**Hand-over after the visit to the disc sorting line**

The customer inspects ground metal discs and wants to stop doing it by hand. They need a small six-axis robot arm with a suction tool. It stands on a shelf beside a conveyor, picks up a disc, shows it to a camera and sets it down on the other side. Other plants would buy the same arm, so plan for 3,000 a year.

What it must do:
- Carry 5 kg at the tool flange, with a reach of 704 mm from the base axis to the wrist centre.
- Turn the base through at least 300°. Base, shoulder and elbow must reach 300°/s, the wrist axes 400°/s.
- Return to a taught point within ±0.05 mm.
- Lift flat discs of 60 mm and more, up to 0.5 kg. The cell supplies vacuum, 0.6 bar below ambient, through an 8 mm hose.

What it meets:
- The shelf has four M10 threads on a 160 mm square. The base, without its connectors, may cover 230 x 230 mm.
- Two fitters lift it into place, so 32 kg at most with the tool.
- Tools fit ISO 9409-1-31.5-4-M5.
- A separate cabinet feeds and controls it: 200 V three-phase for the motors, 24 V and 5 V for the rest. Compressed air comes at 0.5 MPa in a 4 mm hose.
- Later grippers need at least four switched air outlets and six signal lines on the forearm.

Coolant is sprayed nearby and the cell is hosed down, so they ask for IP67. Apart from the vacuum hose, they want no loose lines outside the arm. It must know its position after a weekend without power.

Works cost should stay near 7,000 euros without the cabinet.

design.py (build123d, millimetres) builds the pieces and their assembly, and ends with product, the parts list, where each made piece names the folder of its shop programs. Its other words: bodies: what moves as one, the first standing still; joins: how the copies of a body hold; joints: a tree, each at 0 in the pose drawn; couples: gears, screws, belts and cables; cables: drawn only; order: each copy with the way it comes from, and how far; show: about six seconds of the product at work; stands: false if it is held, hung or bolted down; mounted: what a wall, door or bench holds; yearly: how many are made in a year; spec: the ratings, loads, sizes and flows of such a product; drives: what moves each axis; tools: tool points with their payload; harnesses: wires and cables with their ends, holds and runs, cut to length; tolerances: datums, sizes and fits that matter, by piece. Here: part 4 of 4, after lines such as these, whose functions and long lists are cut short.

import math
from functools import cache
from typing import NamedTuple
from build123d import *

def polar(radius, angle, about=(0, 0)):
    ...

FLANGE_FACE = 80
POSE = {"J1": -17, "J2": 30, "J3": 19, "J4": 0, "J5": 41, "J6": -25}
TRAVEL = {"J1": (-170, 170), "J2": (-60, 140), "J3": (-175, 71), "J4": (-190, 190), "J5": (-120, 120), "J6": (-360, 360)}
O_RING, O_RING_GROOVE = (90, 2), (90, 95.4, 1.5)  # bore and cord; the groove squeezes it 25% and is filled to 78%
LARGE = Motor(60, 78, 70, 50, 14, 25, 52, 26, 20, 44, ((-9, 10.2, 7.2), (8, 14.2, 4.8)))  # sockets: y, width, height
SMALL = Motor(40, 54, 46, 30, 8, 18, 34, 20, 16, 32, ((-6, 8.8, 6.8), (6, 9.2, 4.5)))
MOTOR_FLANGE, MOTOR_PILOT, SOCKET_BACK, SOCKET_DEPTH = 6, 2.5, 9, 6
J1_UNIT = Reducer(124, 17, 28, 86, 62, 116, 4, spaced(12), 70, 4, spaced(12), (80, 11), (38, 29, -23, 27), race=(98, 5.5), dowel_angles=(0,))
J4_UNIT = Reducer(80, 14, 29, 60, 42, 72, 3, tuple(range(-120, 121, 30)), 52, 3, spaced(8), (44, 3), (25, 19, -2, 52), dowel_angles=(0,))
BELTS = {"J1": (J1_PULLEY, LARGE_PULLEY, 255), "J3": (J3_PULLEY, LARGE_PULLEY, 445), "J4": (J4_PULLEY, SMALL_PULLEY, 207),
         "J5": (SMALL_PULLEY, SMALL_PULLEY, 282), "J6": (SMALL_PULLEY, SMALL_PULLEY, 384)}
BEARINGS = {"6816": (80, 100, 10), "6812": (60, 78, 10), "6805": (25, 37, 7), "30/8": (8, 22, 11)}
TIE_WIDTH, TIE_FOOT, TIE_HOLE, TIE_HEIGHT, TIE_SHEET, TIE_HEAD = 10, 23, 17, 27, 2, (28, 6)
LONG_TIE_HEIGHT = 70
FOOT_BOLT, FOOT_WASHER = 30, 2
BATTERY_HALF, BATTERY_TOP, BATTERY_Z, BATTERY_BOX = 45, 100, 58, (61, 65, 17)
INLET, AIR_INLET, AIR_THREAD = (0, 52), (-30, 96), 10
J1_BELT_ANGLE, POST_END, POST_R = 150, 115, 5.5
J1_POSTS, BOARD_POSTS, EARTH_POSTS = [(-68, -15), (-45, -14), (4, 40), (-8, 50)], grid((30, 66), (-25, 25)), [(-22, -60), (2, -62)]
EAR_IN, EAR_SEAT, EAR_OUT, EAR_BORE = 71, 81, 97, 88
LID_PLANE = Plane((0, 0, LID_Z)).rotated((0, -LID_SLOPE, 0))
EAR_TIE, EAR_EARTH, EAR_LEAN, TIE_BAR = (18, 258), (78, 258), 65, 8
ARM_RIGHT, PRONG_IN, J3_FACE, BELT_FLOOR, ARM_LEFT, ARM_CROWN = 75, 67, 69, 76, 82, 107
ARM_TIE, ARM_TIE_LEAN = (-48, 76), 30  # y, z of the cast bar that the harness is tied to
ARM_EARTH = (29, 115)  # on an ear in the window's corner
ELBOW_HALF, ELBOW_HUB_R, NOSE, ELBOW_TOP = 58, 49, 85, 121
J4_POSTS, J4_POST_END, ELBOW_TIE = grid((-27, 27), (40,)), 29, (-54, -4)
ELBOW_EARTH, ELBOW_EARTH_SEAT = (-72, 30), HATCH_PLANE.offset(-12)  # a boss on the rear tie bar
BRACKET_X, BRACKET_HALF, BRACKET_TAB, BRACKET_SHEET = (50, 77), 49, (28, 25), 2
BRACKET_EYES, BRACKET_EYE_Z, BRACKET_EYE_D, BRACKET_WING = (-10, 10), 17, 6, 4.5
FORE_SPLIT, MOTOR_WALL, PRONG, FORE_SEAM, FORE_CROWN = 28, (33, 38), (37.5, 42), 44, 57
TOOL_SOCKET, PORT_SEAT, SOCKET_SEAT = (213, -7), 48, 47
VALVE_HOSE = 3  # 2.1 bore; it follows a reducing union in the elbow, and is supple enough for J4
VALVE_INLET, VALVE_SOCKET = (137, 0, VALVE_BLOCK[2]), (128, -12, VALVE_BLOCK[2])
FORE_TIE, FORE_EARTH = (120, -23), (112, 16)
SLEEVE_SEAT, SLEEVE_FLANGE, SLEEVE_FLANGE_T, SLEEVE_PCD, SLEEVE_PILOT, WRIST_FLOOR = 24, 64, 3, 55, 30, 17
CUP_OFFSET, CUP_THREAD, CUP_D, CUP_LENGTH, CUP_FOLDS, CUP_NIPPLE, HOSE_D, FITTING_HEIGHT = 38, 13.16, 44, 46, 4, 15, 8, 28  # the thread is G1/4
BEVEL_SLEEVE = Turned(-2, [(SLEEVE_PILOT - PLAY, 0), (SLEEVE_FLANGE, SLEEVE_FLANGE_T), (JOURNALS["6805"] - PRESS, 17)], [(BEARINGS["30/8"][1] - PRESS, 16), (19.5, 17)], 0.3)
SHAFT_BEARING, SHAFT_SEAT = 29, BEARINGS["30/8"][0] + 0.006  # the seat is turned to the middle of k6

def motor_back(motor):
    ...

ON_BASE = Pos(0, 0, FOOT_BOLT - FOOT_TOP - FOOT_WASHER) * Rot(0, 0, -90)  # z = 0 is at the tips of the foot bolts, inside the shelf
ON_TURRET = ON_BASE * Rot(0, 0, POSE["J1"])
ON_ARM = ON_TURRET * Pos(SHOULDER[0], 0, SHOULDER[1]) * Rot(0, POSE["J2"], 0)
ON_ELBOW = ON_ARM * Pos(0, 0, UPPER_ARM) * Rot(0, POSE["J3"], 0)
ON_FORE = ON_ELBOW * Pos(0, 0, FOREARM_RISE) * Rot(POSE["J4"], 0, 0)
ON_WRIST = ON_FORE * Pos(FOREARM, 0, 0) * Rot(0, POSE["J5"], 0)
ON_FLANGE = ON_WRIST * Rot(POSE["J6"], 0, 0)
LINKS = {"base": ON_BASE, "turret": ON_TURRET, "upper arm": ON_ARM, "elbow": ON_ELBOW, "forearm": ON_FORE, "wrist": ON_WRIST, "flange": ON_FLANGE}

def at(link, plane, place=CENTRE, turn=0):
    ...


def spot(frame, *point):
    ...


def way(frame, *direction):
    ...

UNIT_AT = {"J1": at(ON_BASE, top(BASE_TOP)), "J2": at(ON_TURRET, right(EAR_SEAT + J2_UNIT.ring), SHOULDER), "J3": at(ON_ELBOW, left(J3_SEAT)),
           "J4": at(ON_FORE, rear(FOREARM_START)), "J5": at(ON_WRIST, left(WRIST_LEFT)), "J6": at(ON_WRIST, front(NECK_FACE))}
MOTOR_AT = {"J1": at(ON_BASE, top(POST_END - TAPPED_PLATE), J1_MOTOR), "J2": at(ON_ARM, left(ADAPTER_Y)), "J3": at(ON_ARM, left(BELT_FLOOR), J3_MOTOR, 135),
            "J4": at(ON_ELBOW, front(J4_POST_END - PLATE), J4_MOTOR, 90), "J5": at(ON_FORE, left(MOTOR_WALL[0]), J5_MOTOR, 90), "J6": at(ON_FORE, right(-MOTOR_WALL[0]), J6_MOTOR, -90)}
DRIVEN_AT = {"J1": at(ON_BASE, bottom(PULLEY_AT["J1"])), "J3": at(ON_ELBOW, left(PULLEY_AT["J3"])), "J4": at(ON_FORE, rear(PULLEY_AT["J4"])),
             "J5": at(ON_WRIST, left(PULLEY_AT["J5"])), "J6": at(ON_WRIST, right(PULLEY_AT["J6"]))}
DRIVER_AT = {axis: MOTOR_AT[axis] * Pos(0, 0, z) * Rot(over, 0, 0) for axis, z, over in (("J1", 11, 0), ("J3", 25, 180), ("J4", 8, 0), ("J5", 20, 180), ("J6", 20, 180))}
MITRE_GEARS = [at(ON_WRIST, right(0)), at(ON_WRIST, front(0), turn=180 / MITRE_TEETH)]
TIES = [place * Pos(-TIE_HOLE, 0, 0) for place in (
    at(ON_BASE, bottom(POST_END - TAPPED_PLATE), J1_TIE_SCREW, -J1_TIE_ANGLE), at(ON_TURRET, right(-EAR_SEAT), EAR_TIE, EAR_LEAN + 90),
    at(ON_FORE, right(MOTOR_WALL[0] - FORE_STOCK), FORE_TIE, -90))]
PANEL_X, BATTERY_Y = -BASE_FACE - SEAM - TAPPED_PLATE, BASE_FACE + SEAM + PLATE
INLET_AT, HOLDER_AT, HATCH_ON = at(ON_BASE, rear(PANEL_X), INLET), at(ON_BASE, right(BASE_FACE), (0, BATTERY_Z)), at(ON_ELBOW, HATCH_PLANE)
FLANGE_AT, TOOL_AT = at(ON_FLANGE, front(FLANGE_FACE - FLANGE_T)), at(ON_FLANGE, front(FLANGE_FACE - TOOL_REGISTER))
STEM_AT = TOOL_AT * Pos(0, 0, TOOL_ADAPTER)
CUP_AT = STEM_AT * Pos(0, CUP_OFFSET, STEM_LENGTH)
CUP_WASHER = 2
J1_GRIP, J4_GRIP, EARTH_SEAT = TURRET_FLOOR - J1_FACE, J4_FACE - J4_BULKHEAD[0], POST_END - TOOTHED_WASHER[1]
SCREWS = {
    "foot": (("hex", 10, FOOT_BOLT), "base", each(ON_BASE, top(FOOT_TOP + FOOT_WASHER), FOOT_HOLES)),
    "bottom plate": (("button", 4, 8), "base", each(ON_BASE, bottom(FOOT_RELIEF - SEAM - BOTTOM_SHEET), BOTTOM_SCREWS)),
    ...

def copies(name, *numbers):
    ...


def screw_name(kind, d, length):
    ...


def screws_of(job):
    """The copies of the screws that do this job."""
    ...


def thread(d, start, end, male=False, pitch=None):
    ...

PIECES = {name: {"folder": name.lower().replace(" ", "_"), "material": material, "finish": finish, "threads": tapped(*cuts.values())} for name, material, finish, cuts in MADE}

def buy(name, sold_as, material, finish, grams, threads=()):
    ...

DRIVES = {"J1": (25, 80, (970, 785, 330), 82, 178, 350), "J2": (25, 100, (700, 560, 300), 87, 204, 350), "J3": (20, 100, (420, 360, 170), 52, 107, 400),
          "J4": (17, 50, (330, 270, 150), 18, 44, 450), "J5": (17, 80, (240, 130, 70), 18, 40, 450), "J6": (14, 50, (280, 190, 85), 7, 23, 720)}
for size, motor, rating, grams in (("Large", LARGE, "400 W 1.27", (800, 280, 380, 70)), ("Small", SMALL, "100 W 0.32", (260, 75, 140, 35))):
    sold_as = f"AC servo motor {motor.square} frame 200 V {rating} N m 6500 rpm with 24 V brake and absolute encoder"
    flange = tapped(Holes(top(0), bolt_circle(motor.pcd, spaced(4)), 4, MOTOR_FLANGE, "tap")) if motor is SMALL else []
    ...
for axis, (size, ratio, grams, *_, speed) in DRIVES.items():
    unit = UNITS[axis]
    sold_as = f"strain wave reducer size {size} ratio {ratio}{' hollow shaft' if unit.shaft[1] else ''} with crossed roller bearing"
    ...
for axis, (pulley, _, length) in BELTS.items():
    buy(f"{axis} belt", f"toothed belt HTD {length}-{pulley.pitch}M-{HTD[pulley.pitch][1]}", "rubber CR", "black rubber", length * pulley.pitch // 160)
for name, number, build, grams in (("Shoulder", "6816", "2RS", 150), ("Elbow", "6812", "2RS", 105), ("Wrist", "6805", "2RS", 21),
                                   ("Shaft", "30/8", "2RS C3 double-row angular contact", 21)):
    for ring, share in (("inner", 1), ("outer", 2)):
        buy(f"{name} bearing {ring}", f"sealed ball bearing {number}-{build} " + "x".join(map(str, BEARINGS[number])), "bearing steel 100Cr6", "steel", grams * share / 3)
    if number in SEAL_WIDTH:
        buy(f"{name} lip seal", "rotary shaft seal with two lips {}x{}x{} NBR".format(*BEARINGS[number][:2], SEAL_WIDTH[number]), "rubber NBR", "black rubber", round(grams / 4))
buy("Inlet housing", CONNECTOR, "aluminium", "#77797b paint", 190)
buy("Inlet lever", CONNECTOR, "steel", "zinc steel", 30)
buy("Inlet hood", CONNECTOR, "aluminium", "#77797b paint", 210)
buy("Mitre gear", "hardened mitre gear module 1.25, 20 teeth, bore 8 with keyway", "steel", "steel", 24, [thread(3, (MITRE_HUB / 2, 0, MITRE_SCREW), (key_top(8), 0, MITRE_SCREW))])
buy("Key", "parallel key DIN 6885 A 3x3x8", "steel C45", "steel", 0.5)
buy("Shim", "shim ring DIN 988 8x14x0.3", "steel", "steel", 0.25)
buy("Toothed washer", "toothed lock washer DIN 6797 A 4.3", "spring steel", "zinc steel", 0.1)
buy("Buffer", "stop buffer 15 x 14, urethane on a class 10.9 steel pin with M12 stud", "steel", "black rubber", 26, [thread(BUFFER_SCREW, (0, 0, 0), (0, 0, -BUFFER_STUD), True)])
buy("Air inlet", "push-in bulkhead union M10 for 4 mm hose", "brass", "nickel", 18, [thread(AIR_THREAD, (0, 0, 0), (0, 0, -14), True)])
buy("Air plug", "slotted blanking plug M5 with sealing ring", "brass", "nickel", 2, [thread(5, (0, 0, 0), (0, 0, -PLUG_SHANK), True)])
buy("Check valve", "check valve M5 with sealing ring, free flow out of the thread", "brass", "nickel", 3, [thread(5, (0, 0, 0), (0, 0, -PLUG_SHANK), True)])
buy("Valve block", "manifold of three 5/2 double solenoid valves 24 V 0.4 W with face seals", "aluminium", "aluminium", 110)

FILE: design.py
buy("Tool socket", "sealed round socket M16, 12 snap-in contacts, with cap", "brass", "nickel", 35, [thread(16, (0, 0, 0), (0, 0, -7), True)])
buy("Battery holder", "battery holder 4 x AA with contact springs and leads", "PP", "black plastic", 18)
buy("Hose fitting", "push-in fitting G1/4 for 8 mm hose", "brass", "nickel", 26, [thread(CUP_THREAD, (0, 0, 0), (0, 0, -14), True, 1.337)])
buy("Fitting washer", "nylon washer G1/4", "PA6", "white plastic", 0.5)
buy("Cup nipple", "suction cup nipple G1/4 female", "aluminium", "#1c2a70 paint", 9, [thread(CUP_THREAD, (0, 0, 0), (0, 0, 9), pitch=1.337)])
buy("Suction cup", "multi-bellows suction cup 44 mm", "silicone", "#dddad2 plastic", 18)
PIECES |= {screw_name(kind, d, length): {"bought": f"ISO{dict(button=7380, hex=4017).get(kind, 4762)} M{d}x{length}",
                                         "finish": "zinc steel" if kind in ("bright", "hex") else "blackened steel"}
           for (kind, d, length), *_ in SCREWS.values()}
PIECES |= {name: {"bought": sold_as} for name, sold_as in (("Cell", "CELL AA"), ("Dowel", "ISO2338 4x10"), ("Flange pin", "ISO2338 5x20"), ("Washer M10", "ISO7089 M10"),
                                                           ("Washer M4", "ISO7089 M4"), ("Hardened washer M4", "ISO7089 M4"), ("Hardened washer M3", "ISO7089 M3"),
                                                           ("Set screw M3x6", "ISO4026 M3x6"), ("Set screw M3", "ISO4026 M3x3"), ("Set screw M2", "ISO4026 M2x3"))}
PIECES["O-ring"] = {"bought": "ORING {}x{}".format(*O_RING), "material": "rubber NBR"}
PIECES[screw_name("hex", 10, FOOT_BOLT)]["hosted"] = True  # the foot bolts go into the cell's shelf


def motor_parts(axis):
    """Stator, rotor, brake and encoder."""
    number = int(axis[1]) - 1
    return [f"{('Large', 'Small')[number // 3]} motor {part}-{number % 3 + 1}" for part in ("stator", "rotor", "brake", "encoder")]


def motor_still(axis):
    return [part for part in motor_parts(axis) if "rotor" not in part]


def unit_ring(axis):
    return [f"{axis} flexspline-1", f"{axis} oil seal-1"]


def unit_parts(axis):
    return [*unit_ring(axis), f"{axis} circular spline-1", f"{axis} wave generator-1"]


def bearing(name):
    return [f"{name} bearing {ring}-1" for ring in ("inner", "outer")]


J1_WASHERS, J4_WASHERS = (copies(f"Hardened washer M{unit.hub_screw}", *range(1, len(unit.hub_angles) + 1)) for unit in (J1_UNIT, J4_UNIT))
BODIES = {
    "base": ["Base-1", *motor_still("J1"), *unit_ring("J1"), "J1 belt-1"],
    "turret": ["Turret-1", "J1 circular spline-1", "J1 cable tube-1", "O-ring-2", "Turret lid-1", "Idle hub-1", "Shoulder bearing inner-1", *unit_ring("J2"),
               "Tie bracket-1", "Buffer-2", *copies("Shoulder gasket", 1, 2), "Right shoulder cover-1", "Left shoulder cover-1", "Dowel-7", *J1_WASHERS],
    "upper arm": ["Upper arm-1", "J2 adapter-1", "J2 circular spline-1", "Shoulder bearing outer-1", *motor_still("J2"), *motor_still("J3"), "J3 motor plate-1", "J3 belt-1",
                  "J3 circular spline-1", "Belt cover gasket-1", "Belt cover-1", "Cable member-1", "Elbow journal-1", "Elbow bearing inner-1",
                  "Shoulder lip seal-1", *copies("Dowel", 1, 2)],
    "elbow": ["Elbow housing-1", *unit_ring("J3"), "Elbow bearing outer-1", "J4 circular spline-1", *motor_still("J4"), "J4 motor plate-1", "J4 belt-1",
              "Elbow gasket-1", "Elbow cover-1", "Hose bracket-1", *copies("Washer M4", 1, 2), "Buffer-3", "Elbow lip seal-1", "Dowel-8", *J4_WASHERS],
    "forearm": ["Forearm-1", "Forearm side plate-1", *unit_ring("J4"), "J4 cable tube-1", *motor_still("J5"), *motor_still("J6"), "J5 belt-1", "J6 belt-1",
                "J5 circular spline-1", "Wrist bearing outer-1", "Valve block-1", "Tool socket-1", *copies("Air plug", *range(1, 7)), "Check valve-1", "Tie bracket-2",
                "Wrist lip seal-1", *copies("Forearm gasket", 1, 2), *copies("Forearm cover", 1, 2), *copies("Dowel", 3, 4)],
    "wrist": ["Wrist body-1", *unit_ring("J5"), *unit_ring("J6"), "Bevel sleeve-1", "Wrist bearing inner-1", "Shaft bearing outer-1"],
    "flange": ["Tool flange-1", "J6 circular spline-1", "Flange pin-1", "Tool adapter-1", "Tool stem-1", "Cup plate-1", "Fitting washer-1", "Hose fitting-1",
               "Cup nipple-1", "Suction cup-1", *copies("Dowel", 5, 6)],
    "J1 input": ["J1 wave generator-1", "J1 pulley-1"],
    "J2 input": ["J2 wave generator-1", "Large motor rotor-2"],
    "J3 input": ["J3 wave generator-1", "J3 pulley-1", "Set screw M3x6-3"],
    "J4 input": ["J4 wave generator-1", "J4 pulley-1", "Set screw M2-6"],
    "J5 input": ["J5 wave generator-1", "Small pulley-4", "Set screw M2-4"],
    "J6 input": ["J6 wave generator-1", "Mitre gear-2", "Set screw M3-2", "Shim-2", "Key-3"],
    "bevel shaft": ["Bevel shaft-1", "Shim-1", "Mitre gear-1", "Set screw M3-1", "Small pulley-5", "Set screw M2-5", "Shaft bearing inner-1", *copies("Key", 1, 2)],
    "J1 rotor": ["Large motor rotor-1", "Large pulley-1", "Set screw M3x6-1"],
    "J3 rotor": ["Large motor rotor-3", "Large pulley-2", "Set screw M3x6-2"],
    "J4 rotor": ["Small motor rotor-1", "Small pulley-1", "Set screw M2-1"],
    "J5 rotor": ["Small motor rotor-2", "Small pulley-2", "Set screw M2-2"],
    "J6 rotor": ["Small motor rotor-3", "Small pulley-3", "Set screw M2-3"],
}
for job, (_, body, _) in SCREWS.items():
    BODIES[body] += screws_of(job)

# ---------------------------------------------------------------- motion
X, Y, Z = (1, 0, 0), (0, 1, 0), (0, 0, 1)
BACK, RIGHT, DOWN = (-1, 0, 0), (0, -1, 0), (0, 0, -1)
WHEELS = {"J1": ("Large pulley-1", "J1 pulley-1"), "J3": ("Large pulley-2", "J3 pulley-1"), "J4": ("Small pulley-1", "J4 pulley-1"),
          "J5": ("Small pulley-2", "Small pulley-4"), "J6": ("Small pulley-3", "Small pulley-5")}


def hinge(name, on, moves, frame, axis):
    return {"name": name, "type": "hinge", "on": on, "moves": moves, "at": spot(frame, 0, 0, 0), "axis": axis}


JOINTS, COUPLES = [], []
for axis, parent, child, direction in zip(POSE, LINKS, list(LINKS)[1:], (Z, Y, Y, X, Y, X)):
    along, ratio = way(LINKS[child], *direction), DRIVES[axis][1]
    JOINTS.append(hinge(axis, parent, child, LINKS[child], along) | {"range": [end - POSE[axis] for end in TRAVEL[axis]]})
    JOINTS.append(hinge(f"{axis} input", parent, f"{axis} input", UNIT_AT[axis], along))
    # Where the circular spline is the output, it turns with the wave generator; the flexspline turns against it.
    COUPLES.append({"follows": f"{axis} input", "drive": axis, "ratio": ratio + 1 if f"{axis} circular spline-1" in BODIES[child] else -ratio,
                    "between": [f"{axis} wave generator-1", next(part for part in unit_parts(axis) if part in BODIES[child])], "unit": True})
    if axis == "J6":
        JOINTS.append(hinge("bevel shaft", "wrist", "bevel shaft", DRIVEN_AT[axis], way(ON_FORE, *Y)))
        COUPLES.append({"follows": "bevel shaft", "drive": "J6 input", "ratio": 1, "between": copies("Mitre gear", 1, 2)})
        parent, along = "forearm", way(ON_FORE, *Y)  # the J6 belt passes J5, so its motor also turns once for each turn of J5
    if axis in BELTS:
        JOINTS.append(hinge(f"{axis} rotor", parent, f"{axis} rotor", MOTOR_AT[axis], along))
        COUPLES.append({"follows": f"{axis} rotor", "drive": "bevel shaft" if axis == "J6" else f"{axis} input", "between": WHEELS[axis], "belt": f"{axis} belt-1"})


# ---------------------------------------------------------------- order of assembly
def put(what, frame=None, direction=Z, travel=40):
    step = {"put": [what] if isinstance(what, str) else what}
    return step | {"from": way(frame, *direction), "travel": travel} if frame else step


def lead_in(what, frame, *moves):
    return {"put": [what], "path": [way(frame, *move) for move in moves]}


def screw_on(job):
    (_, _, length), _, places = SCREWS[job]
    return put(screws_of(job), places[0], Z, length + 5)


def screw_in_from_side(job, frame, washers=()):
    """Screws under an overhang are brought in sideways, toward the frame's axis."""
    (_, _, length), _, places = SCREWS[job]
    for name, place in (*zip(washers, places), *zip(screws_of(job), places)):
        x, y, _ = (frame.inverse() * place).position
        yield {"put": [name], "path": [way(place, 0, 0, length + 3), way(frame, *(Vector(x, y).normalized() * 90))]}


def group(name, *steps):
    return {"group": name, "steps": list(steps)}


def fit_wheel(wheel, set_screw, place, direction):
    return put(wheel, place, direction, 25), put(set_screw, place, X, 15)


def belt_on(axis):
    # The belt is endless: it is slipped over both pulleys and tensioned in the motor's slots before those screws are tightened
    return {"put": [f"{axis} belt-1"], "in_place": "wound"}


def idle_side(name, frame, direction):
    return put(bearing(name), frame, direction), put(f"{name} lip seal-1", frame, direction)


def close_with(seal, cover, job):
    place = SCREWS[job][2][0]
    return put(seal, place), put(cover, place), screw_on(job)


ORDER = [
    put("Base-1"), put("Buffer-1", ON_BASE),
    group("J1 motor", put(motor_parts("J1")), put("J1 motor plate-1", ON_BASE), screw_on("J1 motor"), *fit_wheel("Large pulley-1", "Set screw M3x6-1", DRIVER_AT["J1"], Z),
          put("Long tie bracket-1", TIES[0], Z, 100), screw_on("base tie"), put("J1 belt-1", ON_BASE)),
    # The motor goes in with its belt on and stands slack in its slots; the reducer's pulley drops into the loop, and the motor is drawn tight through the open rear window.
    lead_in("@J1 motor", ON_BASE, (0, 0, -1), (*polar(-7.5, J1_BELT_ANGLE), 0), (0, 0, -19), (*polar(-14, J1_BELT_ANGLE), 0), (0, 0, -140)), screw_on("J1 plate"),
    group("J1 reducer", put(unit_parts("J1")), put("J1 pulley-1", DRIVEN_AT["J1"]), screw_on("J1 pulley")),
    put("O-ring-1", ON_BASE), put("@J1 reducer", ON_BASE), screw_on("J1 ring"),
    put("Encoder board-1", ON_BASE, DOWN, 130), screw_on("board"), put("Battery holder-1", ON_BASE, Y), screw_on("battery holder"),
    group("turret", put("Turret-1"), put("Dowel-7", ON_BASE, DOWN)),
    put("J1 cable tube-1", ON_BASE, Z, 70), put("@turret", ON_BASE), put(J1_WASHERS, ON_BASE, Z, 80), screw_on("J1 hub"),
    put("Tie bracket-1", TIES[1]), screw_on("turret tie"), put("Buffer-2", ON_TURRET, RIGHT),

    group("upper arm", put("Upper arm-1"), put("J2 adapter-1", ON_ARM, Y), screw_on("J2 adapter"), *idle_side("Shoulder", ON_ARM, RIGHT), put(copies("Dowel", 1, 2), ON_ARM, RIGHT)),
    put("@upper arm", ON_ARM, Z, 140), put(unit_parts("J2"), ON_ARM, Y), screw_on("J2 ring"), screw_on("J2 hub"),
    put(motor_parts("J2"), ON_ARM, RIGHT, 200), screw_on("J2 motor"), screw_on("J2 wave generator"), put("Idle hub-1", ON_ARM, RIGHT), screw_on("idle hub"),

    group("elbow", put("Elbow housing-1"), put("Dowel-8", ON_ELBOW, X), put(unit_parts("J3"), ON_ELBOW, Y), screw_on("J3 ring"),
          *idle_side("Elbow", ON_ELBOW, RIGHT), put("Buffer-3", ON_ELBOW, Y)),
    put("@elbow", ON_ARM, RIGHT, 190), screw_on("J3 hub"), *fit_wheel("J3 pulley-1", "Set screw M3x6-3", DRIVEN_AT["J3"], Z),
    group("J3 motor", put(motor_parts("J3")), put("J3 motor plate-1", ON_ARM, Y), screw_on("J3 motor"), *fit_wheel("Large pulley-2", "Set screw M3x6-2", DRIVER_AT["J3"], DOWN)),
    put("@J3 motor", ON_ARM, Y, 120), screw_on("J3 plate"), belt_on("J3"),

    # The bearing is pressed onto the shaft by its inner ring, then into the sleeve by its outer ring, with a tube that passes over the shaft's collar.
    group("shaft bearing", put("Bevel shaft-1"), put(bearing("Shaft"), ON_WRIST, RIGHT)),
    group("bevel shaft", put("Bevel sleeve-1"), put("@shaft bearing", ON_WRIST, Y),
          put("Shim-1", MITRE_GEARS[0], DOWN, 20), put(copies("Key", 1, 2), MITRE_GEARS[0], X, 15), *fit_wheel("Mitre gear-1", "Set screw M3-1", MITRE_GEARS[0], DOWN)),
    group("J6 reducer", put(unit_parts("J6")), put("Shim-2", MITRE_GEARS[1], DOWN, 20), put("Key-3", MITRE_GEARS[1], X, 15),
          *fit_wheel("Mitre gear-2", "Set screw M3-2", MITRE_GEARS[1], DOWN)),
    # The pin is pressed in while the flange lies on its back on the press table.
    group("tool flange", put("Tool flange-1"), put("Flange pin-1", FLANGE_AT)),
    group("wrist", put("Wrist body-1"), put("@J6 reducer", ON_WRIST, X, 50), screw_on("J6 ring"), put("@bevel shaft", ON_WRIST, RIGHT), screw_on("bevel sleeve"),
          put(unit_parts("J5"), ON_WRIST, Y), screw_on("J5 ring"), screw_on("grease plugs"), put("@tool flange", FLANGE_AT), screw_on("J6 hub")),
    group("side plate", put("Forearm side plate-1"), *idle_side("Wrist", ON_FORE, Y), put(motor_parts("J6"), ON_FORE, Y), screw_on("J6 motor"),
          *fit_wheel("Small pulley-3", "Set screw M2-3", DRIVER_AT["J6"], DOWN)),
    group("forearm", put("Forearm-1"), put(copies("Dowel", 3, 4), ON_FORE, RIGHT), put("J4 cable tube-1", ON_FORE, BACK), put(unit_parts("J4"), ON_FORE, BACK, 70),
          screw_on("J4 ring"), *fit_wheel("J4 pulley-1", "Set screw M2-6", DRIVEN_AT["J4"], Z),
          put("Valve block-1", ON_FORE, RIGHT, 70), screw_on("valves"), put([*copies("Air plug", *range(1, 7)), "Check valve-1"], ON_FORE), put("Tool socket-1", ON_FORE),
          put("Tie bracket-2", TIES[2], Z, 70), screw_on("forearm tie"), screw_on("forearm earth"),
          put(motor_parts("J5"), ON_FORE, RIGHT, 90), screw_on("J5 motor"), *fit_wheel("Small pulley-2", "Set screw M2-2", DRIVER_AT["J5"], DOWN),
          put("@wrist", ON_FORE, RIGHT, 90), screw_on("J5 hub"), *fit_wheel("Small pulley-4", "Set screw M2-4", DRIVEN_AT["J5"], Z), belt_on("J5"),
          put("@side plate", ON_FORE, RIGHT, 90), screw_on("side plate"), *fit_wheel("Small pulley-5", "Set screw M2-5", DRIVEN_AT["J6"], Z), belt_on("J6")),
    put("@forearm", ON_ELBOW, X, 70), put(J4_WASHERS, ON_ELBOW, BACK), screw_on("J4 hub"),
    group("J4 motor", put(motor_parts("J4")), put("J4 motor plate-1", ON_ELBOW, X), screw_on("J4 motor"), *fit_wheel("Small pulley-1", "Set screw M2-1", DRIVER_AT["J4"], Z),
          put("J4 belt-1", ON_ELBOW, X)),

    # The motor comes down through the hatch with its belt on and moves forward, so that the loop slides onto the open end of the reducer's pulley; it is then drawn tight in its slots.
    lead_in("@J4 motor", ON_ELBOW, (-14, 0, 0), (-85, 0, 85)), screw_on("J4 plate"),

    group("connector plate", put("Connector plate-1"), put(["Inlet housing-1", "Inlet lever-1", "Inlet lever-2", "Inlet hood-1"], INLET_AT), screw_on("inlet"), put("Air inlet-1", INLET_AT)),
    *close_with("Connector gasket-1", "@connector plate", "connector plate"),
    put(copies("Toothed washer", 1, 2), ON_BASE, DOWN), screw_on("base earth"), screw_on("turret earth"), screw_on("upper arm earth"),
    group("cable member", put("Cable member-1"), put("Elbow journal-1", ON_ARM, Y)),
    put("@cable member", ON_ARM, RIGHT), screw_on("cable member"), screw_on("elbow earth"),

    *[put(cell, ON_BASE, Y) for cell in copies("Cell", 1, 2, 3, 4)],
    *close_with("Battery gasket-1", "Battery cover-1", "battery cover"),
    *close_with("Bottom gasket-1", "Bottom plate-1", "bottom plate"),
    *[lead_in(piece, at(ON_TURRET, LID_PLANE), (0, 0, 8), (-140, 0, 0)) for piece in ("O-ring-2", "Turret lid-1")], screw_on("lid"),
    *close_with("Shoulder gasket-1", "Right shoulder cover-1", "right shoulder cover"), *close_with("Shoulder gasket-2", "Left shoulder cover-1", "left shoulder cover"),
    *close_with("Belt cover gasket-1", "Belt cover-1", "belt cover"), *close_with("Elbow gasket-1", "Elbow cover-1", "elbow cover"),
    *close_with("Forearm gasket-1", "Forearm cover-1", "right forearm cover"), *close_with("Forearm gasket-2", "Forearm cover-2", "left forearm cover"),
    put("Hose bracket-1", ON_ELBOW), put(copies("Washer M4", 1, 2), ON_ELBOW), screw_on("hose bracket"),
    put("Tool adapter-1", FLANGE_AT), screw_on("tool adapter"),
    group("tool", put("Tool stem-1"), put(copies("Dowel", 5, 6), FLANGE_AT), put("Cup plate-1", FLANGE_AT), *screw_in_from_side("cup plate", STEM_AT)),
    put("@tool", FLANGE_AT), *screw_in_from_side("tool stem", STEM_AT),
    put("Fitting washer-1", FLANGE_AT, DOWN, 20), put("Hose fitting-1", FLANGE_AT, DOWN, 20), put("Cup nipple-1", FLANGE_AT, Z, 20), put("Suction cup-1", FLANGE_AT, Z, 20),
    *screw_in_from_side("foot", ON_BASE, copies("Washer M10", 1, 2, 3, 4)),
]

# ---------------------------------------------------------------- wiring
# The controller's cabinet holds the six-axis amplifier and the two-channel stop circuit; a stop cuts the drives and drops every brake.
# It fuses each of its outputs, and all of its lines end at the inlet on the back of the base:
#   200 V three-phase  J1 to J3 2.6 A (7.8 A peak), J4 to J6 0.9 A (2.8 A peak)   pins 1-36: U, V, W, earth and brake pair of each axis
#   24 V brakes        0.3 A each, one output of the amplifier for each axis       with the phases, to each motor's power socket
#   5 V encoders       0.1 A each, and a data pair to the amplifier for each       pins 37-51, by the encoder board; each pair is screened
#   6 V backup         four AA cells, 0.2 mA while the controller is off           by the encoder board's fuse and diode, laid with the 5 V wires
#   screens            a net of their own, apart from 0 V                          pin 51, and to the base by the board's four screws
#   24 V valves        six outputs of 0.02 A                                       pins 52-58, to the valve block
#   24 V tool          0.5 A, six inputs, two outputs, two fault lines             pins 59-70, to the tool socket
#   protective earth   the leading contact, which also earths shell and plate      to a stud in the base, and on by wire to a second and to one in each link with a motor
ENCODER_PINS = {"+5V": "red", "GND": "black", "SDA": "blue", "SDB": "white", "BAT": "orange", "SCREEN": "grey"}
PAIR_PINS = ("SDA", "SDB", "SCREEN")
TOOL_LINES = [*[f"RI{k}" for k in range(1, 7)], "RO7", "RO8", "HAND BROKEN", "AIR FAULT", "+24V", "0V"]
VALVE_LINES = [*[f"RO{k}" for k in range(1, 7)], "VALVE 0V"]


def encoder_net(axis, pin):
    return f"{axis}_{pin}" if pin.startswith("SD") else pin


def socket(on, by, frame, point, out, row=Y, **words):
    return {"on": on, "by": by, "at": spot(frame, *point), "out": way(frame, *out), "row": way(frame, *row), **words}


def held(frame, point, along, tie=None):
    return {"at": spot(frame, *point), "along": way(frame, *Vector(along).normalized())} | ({"tie": tie} if tie else {})


def led(frame, *points):
    return [spot(frame, *point) for point in points]


def motor_ends(*axes):
    for axis in axes:
        motor, plugs = (LARGE, ("Micro-Fit 2x3", "JST PH 6")) if axis < "J4" else (SMALL, ("Nano-Fit 2x3", "JST GH 6"))
        for name, plug, (y, *_) in zip(("power", "encoder"), plugs, motor.sockets):
            yield f"{axis} {name}", socket(motor_parts(axis)[3], plug, MOTOR_AT[axis], (motor.cap / 2, y, motor_back(motor) + SOCKET_BACK), X, keyed="numbered sleeve")


def motor_wires(axis, source, before):
    size, amps = ("AWG20", 2.6) if axis < "J4" else ("AWG24", 0.9)
    leads = [("U", size, "red", amps), ("V", size, "white", amps), ("W", size, "black", amps), ("PE", size, "green-yellow", 0),
             ("brake +", "AWG26", "yellow", 0.3), ("brake -", "AWG26", "blue", 0.3)]
    return [[f"{axis} {net}", f"{source}.{before + k}", f"{axis} power.{k}", f"{size} PTFE flex {colour}", load] for k, (net, size, colour, load) in enumerate(leads, 1)]


def encoder_wires(ways):
    return [[pin, f"{source}.{before + k}", f"{target}.{after + k}", f"AWG26 PTFE flex {colour}", 0.1]
            for _, source, before, target, after in ways for k, (pin, colour) in enumerate(ENCODER_PINS.items(), 1) if pin not in PAIR_PINS]


def encoder_pairs(ways):
    return [{"kind": "2x0.08 screened torsion robot cable, thin-wall ETFE twisted pair", "d": 1.6, "from": source, "to": target,
             "cores": [[encoder_net(axis, pin), str(before + k), str(after + k), colour, 0.02] for k, (pin, colour) in enumerate(ENCODER_PINS.items(), 1) if pin in PAIR_PINS]}
            for axis, source, before, target, after in ways]


def link_ends(other, out):
    """One half of the plug pairs under the elbow cover, where the forearm parts from the arm."""
    return {name: {"by": plug, "body": "elbow", "at": spot(ON_ELBOW, LINK_X, y, LINK_Z), "out": way(ON_ELBOW, *out), "row": way(ON_ELBOW, *Z), "mates": f"{other}.{name}"}
            for name, plug, y in LINK_PLUGS}


LINK_X, LINK_Z = -18, 62
LINK_PLUGS = [("air link", "fitting", 19), ("line link", "DF11 2x10", 27), ("encoder link", "DF11 2x6", 35), ("power link", "Nano-Fit 2x7", 44)]
TRUNK_NETS = ["+5V", "GND", *[encoder_net(axis, pin) for axis in POSE for pin in ("SDA", "SDB")], "SCREEN"]
EARTH_WIRE, EARTH_CHAIN = "AWG18 PTFE flex green-yellow", ["base earth.1", "link earth.1", "turret earth.1", "upper arm earth.1", "elbow earth.1"]
# Each encoder's way: its axis, and at either end the plug and the number of pins before its own.
WRIST_ENCODERS = [("J5", "encoder link", 0, "J5 encoder", 0), ("J6", "encoder link", 6, "J6 encoder", 0)]
ARM_ENCODERS = [("J1", "arm encoders", 0, "J1 encoder", 0), ("J2", "arm encoders", 6, "J2 encoder", 0), ("J3", "arm encoders", 12, "J3 encoder", 0),
                ("J4", "wrist encoders", 0, "J4 encoder", 0), ("J5", "wrist encoders", 6, "encoder link", 0), ("J6", "wrist encoders", 12, "encoder link", 6)]

# No jacketed multicore and no sleeve crosses a joint. Single fine-stranded wires and thin pairs lie loose and greased, so that each twists and bends by itself:
# the wires bear 2000 degrees a metre and more, the pairs 1250, the hoses 500 and 670, against 340 to 460 over the free lengths.
# Under each tie the bundle is wrapped in cloth tape
# The forearm's harness goes in from behind, small plugs first, and is made fast while the box is open.
# Behind J4, half a coil round the axis shares the turn.
WRIST_POWER = motor_wires("J5", "power link", 0) + motor_wires("J6", "power link", 6)
LINES = [*[[net, f"line link.{k}", f"valves.{k}", "AWG26 PTFE flex violet", 0.06] for k, net in enumerate(VALVE_LINES, 1)],
         *[[net, f"line link.{7 + k}", f"tool.{k}", "AWG26 PTFE flex grey", 0.5 if net.endswith("V") else 0.05] for k, net in enumerate(TOOL_LINES, 1)]]
FOREARM_HARNESS = {
    "name": "Forearm", "after": screws_of("forearm tie")[0],
    "ends": {**link_ends("Arm", X), **dict(motor_ends("J5", "J6")),
             "forearm earth": socket("Forearm-1", "ring M4", ON_FORE, (FORE_EARTH[0], MOTOR_WALL[0], FORE_EARTH[1]), X, RIGHT),
             "valves": socket("Valve block-1", "JST GH 7", ON_FORE, VALVE_SOCKET, DOWN, X),
             "valve air": socket("Valve block-1", "fitting", ON_FORE, VALVE_INLET, DOWN),
             "tool": socket("Tool socket-1", "solder", ON_FORE, (*TOOL_SOCKET, SOCKET_SEAT - 7), DOWN, pitch=1)},
    "holds": {"elbow front": held(ON_ELBOW, (26, 36, 78), (0.1, 0.1, 1), "Elbow housing-1"),
              "forearm": held(TIES[2], (-5, -TIE_WIDTH + 3, TIE_HEIGHT - 2), Y, "Tie bracket-2")},
    "runs": [  # ends and holds, the free lengths between them, and the points that the fitter leads them by
        *[[name, length, "elbow front"] for (name, *_), length in zip(LINK_PLUGS, (63, 55, 52, 50))],
        ["elbow front", 410, *led(ON_ELBOW, (21, 18, 105), (14, -14, 104), (8, -40, 82), (-2, -43, 50), (-26, -38, 32), (-50, -30, 38), (-55, -14, 57), (-38, -2, 73),
                                  (0, 0, 75), (40, 0, 75), (88, 0, 75)), "forearm"],
        ["forearm", 138, *led(ON_FORE, (140, -8, -28), (190, -24, -36)), "J5 power"],
        ["forearm", 135, *led(ON_FORE, (140, -10, -27), (190, -24, -36)), "J5 encoder"],
        ["forearm", 85, *led(ON_FORE, (133, 10, -20), (148, 22, -36)), "J6 power"],
        ["forearm", 105, *led(ON_FORE, (134, 0, -16), (146, 12, -37)), "J6 encoder"],
        ["forearm", 55, *led(ON_FORE, (134, 20, 8)), "forearm earth"],
        ["forearm", 40, "valves"],
        ["forearm", 40, "valve air"],
        ["forearm", 140, *led(ON_FORE, (134, -18, 10), (150, -24, 28), (190, -18, 27)), "tool"]],
    "wires": [["PE", "power link.13", "forearm earth.1", "AWG20 PTFE flex green-yellow"], *WRIST_POWER, *LINES, *encoder_wires(WRIST_ENCODERS)],
    "cables": [{"kind": "PU hose", "d": VALVE_HOSE, "from": "air link", "to": "valve air"}, *encoder_pairs(WRIST_ENCODERS)],
}
# The arm's harness is tested on the bench with its inlet on, and is fed upward from the base, plug after plug. It is plugged and tied in the upper arm
# while the window is open; its end is then fed through the cable member, which is slid home along it. Above J1 it lies in a wide loop, and beside J3 in a bow.
ARM_HARNESS = {
    "name": "Arm", "after": "@connector plate",
    "ends": {"inlet": socket("Connector plate-1", "heavy-duty 72", INLET_AT, (-26, 0, -8), DOWN, X, drawn="Inlet housing-1", amps=10),
             "air inlet": socket("Air inlet-1", "fitting", ON_BASE, (PANEL_X + 14, *AIR_INLET), X),
             **{name: socket("Base-1", "ring M4", ON_BASE, (*post, EARTH_SEAT), Y, DOWN) for name, post in zip(("base earth", "link earth"), EARTH_POSTS)},
             "turret earth": socket("Turret-1", "ring M4", ON_TURRET, (EAR_EARTH[0], -EAR_SEAT, EAR_EARTH[1]), DOWN, RIGHT),
             "upper arm earth": socket("Upper arm-1", "ring M4", ON_ARM, (ARM_EARTH[0], -ARM_RIGHT, ARM_EARTH[1]), BACK, RIGHT),
             "elbow earth": socket("Elbow housing-1", "ring M4", at(ON_ELBOW, ELBOW_EARTH_SEAT), (*ELBOW_EARTH, 0), RIGHT, Z),
             "cells": socket("Battery holder-1", "lead", HOLDER_AT, (20, 0, BATTERY_BOX[2]), Z, X),
             **{name: {"board": "Encoder board-1", "ref": f"J{k}"} for k, name in enumerate(("trunk", "arm encoders", "wrist encoders", "battery"), 1)},
             **dict(motor_ends("J1", "J2", "J3", "J4")), **link_ends("Forearm", BACK)},
    "holds": {"base fork": held(ON_BASE, (-40, -26, 36), (1, 0.2, -0.3)),
              "board fork": held(ON_BASE, (48, 0, 60), Z),
              "base": held(TIES[0], (-9, 0, LONG_TIE_HEIGHT - 10), DOWN, "Long tie bracket-1"),
              "turret": held(TIES[1], (-7, TIE_WIDTH, TIE_HEIGHT - 4), RIGHT, "Tie bracket-1"),
              "upper arm": held(ON_ARM, (0, ARM_TIE[0] + 11, ARM_TIE[1]), Z, "Upper arm-1"),
              "elbow": held(ON_ELBOW, (ELBOW_TIE[0] + 4, -26, ELBOW_TIE[1] + 9), (-2, 1.6, 1), "Elbow housing-1"),
              "elbow fork": held(ON_ELBOW, (-58, 24, 38), (0.3, 0.6, 0.8))},
    "runs": [
        ["inlet", 56, "base fork", 63, *led(ON_BASE, (-14, -14, 28)), "base"],
        ["base", 500, *led(ON_TURRET, (0, 0, 130), (0, 0, 185), (-2, 14, 214), (2, 46, 222), (28, 62, 222), (52, 40, 220), (54, -5, 218), (38, -44, 212),
                           (12, -66, 208), (10, -90, 213), (28, -101, 226)), "turret"],
        ["turret", 216, *led(ON_TURRET, (64, -100, 308)), *led(ON_ARM, (0, -73, 0), (0, -46, 26)), "upper arm"],
        ["upper arm", 360, *led(ON_ARM, (0, -55, 138), (-6, -88, 170), (-24, -92, 230), (-32, -92, 280), (-18, -88, 306)), *led(ON_ELBOW, (0, -66, 6), (-20, -38, -3)), "elbow"],
        ["air inlet", 88, *led(ON_BASE, (-66, -38, 70)), "base fork"],
        *[["base fork", length, *led(ON_BASE, (x, -34, 55), (x, -36, 100)), name] for name, length, (x, _) in zip(("base earth", "link earth"), (105, 125), EARTH_POSTS)],
        ["turret", 75, *led(ON_TURRET, (50, -92, 228)), "turret earth"],
        ["upper arm", 75, *led(ON_ARM, (3, -44, 102), (6, -62, 114)), "upper arm earth"],
        ["elbow", 50, "elbow earth"],
        ["base fork", 120, *led(ON_BASE, (0, -24, 25), (35, -10, 32)), "board fork"],
        *[["board fork", length, plug] for plug, length in (("trunk", 45), ("arm encoders", 49), ("wrist encoders", 49), ("battery", 55))],
        ["board fork", 100, *led(ON_BASE, (42, 20, 42)), "cells"],
        ["base fork", 105, *led(ON_BASE, (-10, -20, 20), (8, 2, 18)), "J1 power"],
        ["board fork", 110, *led(ON_BASE, (35, 22, 26), (5, 35, 19)), "J1 encoder"],
        ["upper arm", 115, *led(ON_ARM, (15, -36, 45), (42, -33, 22)), "J2 power"],
        ["upper arm", 135, *led(ON_ARM, (18, -40, 42), (42, -37, 12), (42, -31, -3)), "J2 encoder"],
        ["upper arm", 85, *led(ON_ARM, (-14, -34, 100), (-34, -20, 108)), "J3 power"],
        ["upper arm", 90, *led(ON_ARM, (-14, -36, 100), (-28, -24, 101)), "J3 encoder"],
        ["elbow", 100, *led(ON_ELBOW, (-60, -4, 30), (-50, 6, 56)), "J4 power"],
        ["elbow", 112, *led(ON_ELBOW, (-62, -10, 30), (-52, -4, 54)), "J4 encoder"],
        ["elbow", 67, *led(ON_ELBOW, (-63, 0, 18)), "elbow fork"],
        *[["elbow fork", 50, name] for name, *_ in LINK_PLUGS]],
    "wires": [["PE", "inlet.PE", "base earth.1", "1.5 mm2 green-yellow"], *[["PE", a, b, EARTH_WIRE] for a, b in zip(EARTH_CHAIN, EARTH_CHAIN[1:])],
              ["PE", "elbow earth.1", "power link.13", "AWG20 PTFE flex green-yellow"],
              ["CELLS", "cells.1", "battery.1", "AWG24 red", 0.01], ["GND", "cells.2", "battery.2", "AWG24 black", 0.01],
              *[wire for n in range(4) for wire in motor_wires(f"J{n + 1}", "inlet", 6 * n)], *encoder_wires(ARM_ENCODERS),
              *[[net, f"inlet.{k}", link, *wire] for first, wires in ((25, WRIST_POWER), (52, LINES)) for k, (net, link, _, *wire) in enumerate(wires, first)]],
    "cables": [{"kind": "PU hose", "d": 4, "from": "air inlet", "to": "air link"},
               {"kind": "15x0.14 screened twisted pairs", "d": 5.5, "from": "inlet", "to": "trunk",
                "cores": [[net, str(36 + k), str(k), ENCODER_PINS[net.split("_")[-1]], 0.6 if k < 3 else 0.02] for k, net in enumerate(TRUNK_NETS, 1)]},
               *encoder_pairs(ARM_ENCODERS)],
}
for name, place in (ARM_HARNESS["ends"] | ARM_HARNESS["holds"]).items():
    if name.startswith(("elbow", "J4")) or name.endswith("link"):
        place["after"] = "@cable member"
for name, place in (FOREARM_HARNESS["ends"] | FOREARM_HARNESS["holds"]).items():
    if name.startswith("elbow") or name.endswith("link"):
        place["after"] = "@cable member"
    elif name.startswith(("J5", "J6")):
        place["after"] = "@side plate"
# The cup's hose runs outside, over the bracket on the elbow. Beyond the elbow it is the cell's, and hangs down to its vacuum ejector.
HOSE_TIE, HOSE_WAY = Vector(BRACKET_X[0] - 2, BRACKET_EYES[0] + 6.5, ELBOW_TOP + BRACKET_TAB[1] + 6), Vector(-0.55, 1, -0.6).normalized()
HOSE_END = held(ON_ELBOW, (82, 88, 80), (0.3, 0.3, -0.9))
SUCTION_HOSE = {
    "name": "Suction hose",
    "ends": {"cup": socket("Hose fitting-1", "fitting", CUP_AT, (0, 0, -CUP_WASHER - FITTING_HEIGHT), DOWN),
             "cell": {"by": "open", "body": "elbow", "at": HOSE_END["at"], "out": [-c for c in HOSE_END["along"]]}},
    "holds": {"bracket": held(ON_ELBOW, HOSE_TIE, HOSE_WAY, "Hose bracket-1")},
    "runs": [["cup", 695, *led(ON_FORE, (407, -5, -3), (375, -50, 72), (305, -100, 135), (240, -125, 160), (182, -124, 155), (115, -85, 122)), "bracket", 132, "cell"]],
    "cables": [{"kind": "blue PU hose", "d": HOSE_D, "from": "cup", "to": "cell"}],
}
CELL_HOSE = {"d": HOSE_D, "finish": "blue plastic", "through": [["elbow", *HOSE_END.values()], ["turret", *held(ON_TURRET, (27, 134, -3), (-0.35, 0, -0.9)).values()]]}

product = {
    "name": "Six-axis industrial robot arm, 5 kg, 704 mm, with suction tool",
    "yearly": 3000,
    "pieces": PIECES,
    "bodies": BODIES,
    "joins": [[*pair, "press"] for pair in (
        ("Shoulder bearing outer-1", "Upper arm-1"), ("Shoulder lip seal-1", "Upper arm-1"), ("Elbow journal-1", "Cable member-1"),
        ("Elbow bearing outer-1", "Elbow housing-1"), ("Elbow lip seal-1", "Elbow housing-1"),
        ("Wrist bearing outer-1", "Forearm side plate-1"), ("Wrist lip seal-1", "Forearm side plate-1"),
        ("Shaft bearing outer-1", "Bevel sleeve-1"), ("Shaft bearing inner-1", "Bevel shaft-1"),
        ("Dowel-1", "Upper arm-1"), ("Dowel-2", "Upper arm-1"), ("Dowel-3", "Forearm-1"), ("Dowel-4", "Forearm-1"),
        ("Dowel-7", "Turret-1"), ("Dowel-8", "Elbow housing-1"),
        ("Dowel-5", "Tool stem-1"), ("Dowel-6", "Tool stem-1"), ("Flange pin-1", "Tool flange-1"), ("Suction cup-1", "Cup nipple-1"))],
    # On the sizes as drawn, these bands are k6 and M7 to the bevel shaft's bearing, and about g6 on the sleeve's journal once it is plated and swollen.
    "tolerances": {"Bevel shaft": {"features": [{"at": [SHAFT_SEAT / 2, 0, SHAFT_BEARING + BEARINGS["30/8"][2] / 2], "size": [-0.005, 0.004], "ra": 0.8}]},
                   "Bevel sleeve": {"features": [{"at": [0, 0, SHAFT_BEARING - SLEEVE_SEAT], "size": "JS7"},
                                                 {"at": [BEVEL_SLEEVE.outside[-1][0] / 2, 0, SHAFT_BEARING - SLEEVE_SEAT], "size": "js6"}]}},
    "joints": JOINTS,
    "couples": COUPLES,
    "drives": [{"joint": axis, "by": motor_parts(axis)[:2], "rated": rated, "peak": peak, "speed": speed, "brake": True} | ({"with": "J5"} if axis == "J6" else {})
               for axis, (*_, rated, peak, speed) in DRIVES.items()],
    "tools": [{"on": "Tool flange-1", "at": spot(ON_FLANGE, FLANGE_FACE, 0, 0), "payload_kg": 5}],
    "harnesses": [ARM_HARNESS, FOREARM_HARNESS, SUCTION_HOSE],
    "cables": [CELL_HOSE],
    "order": ORDER,
    "show": [{"move": {"J2": 5, "J3": 0, "J5": -5}, "seconds": 0.7},
             {"move": {"J2": -22, "J3": -8, "J5": 30}, "seconds": 0.9},
             {"move": {"J1": 40, "J2": -35, "J3": -30, "J4": 70, "J5": -92, "J6": 120}, "seconds": 1.5},
             {"move": {"J1": 85, "J2": -12, "J3": -14, "J4": 0, "J5": 26, "J6": -60}, "seconds": 1.4},
             {"move": {"J2": 12, "J3": -14, "J5": 2}, "seconds": 0.8},
             {"move": {"J2": -12, "J3": -14, "J5": 26}, "seconds": 0.6},
             {"move": {"J1": 0, "J2": 0, "J3": 0, "J5": 0, "J6": 0}, "seconds": 1.2}],
    "stands": False,
    "mounted": ["Base-1", *screws_of("foot")],
    "spec": {"grams": 27700, "volts": 200, "ip": 67, "mates": [["Tool flange-1", "PCD 31.5"]],
             # The cup works 0.6 bar below the air round it
             "flows": [{"of": "air", "bar": 0.6, "in": spot(CUP_AT, 0, 0, CUP_LENGTH), "out": spot(CUP_AT, 0, 0, 1 - FITTING_HEIGHT), "bore": 4}]},
}
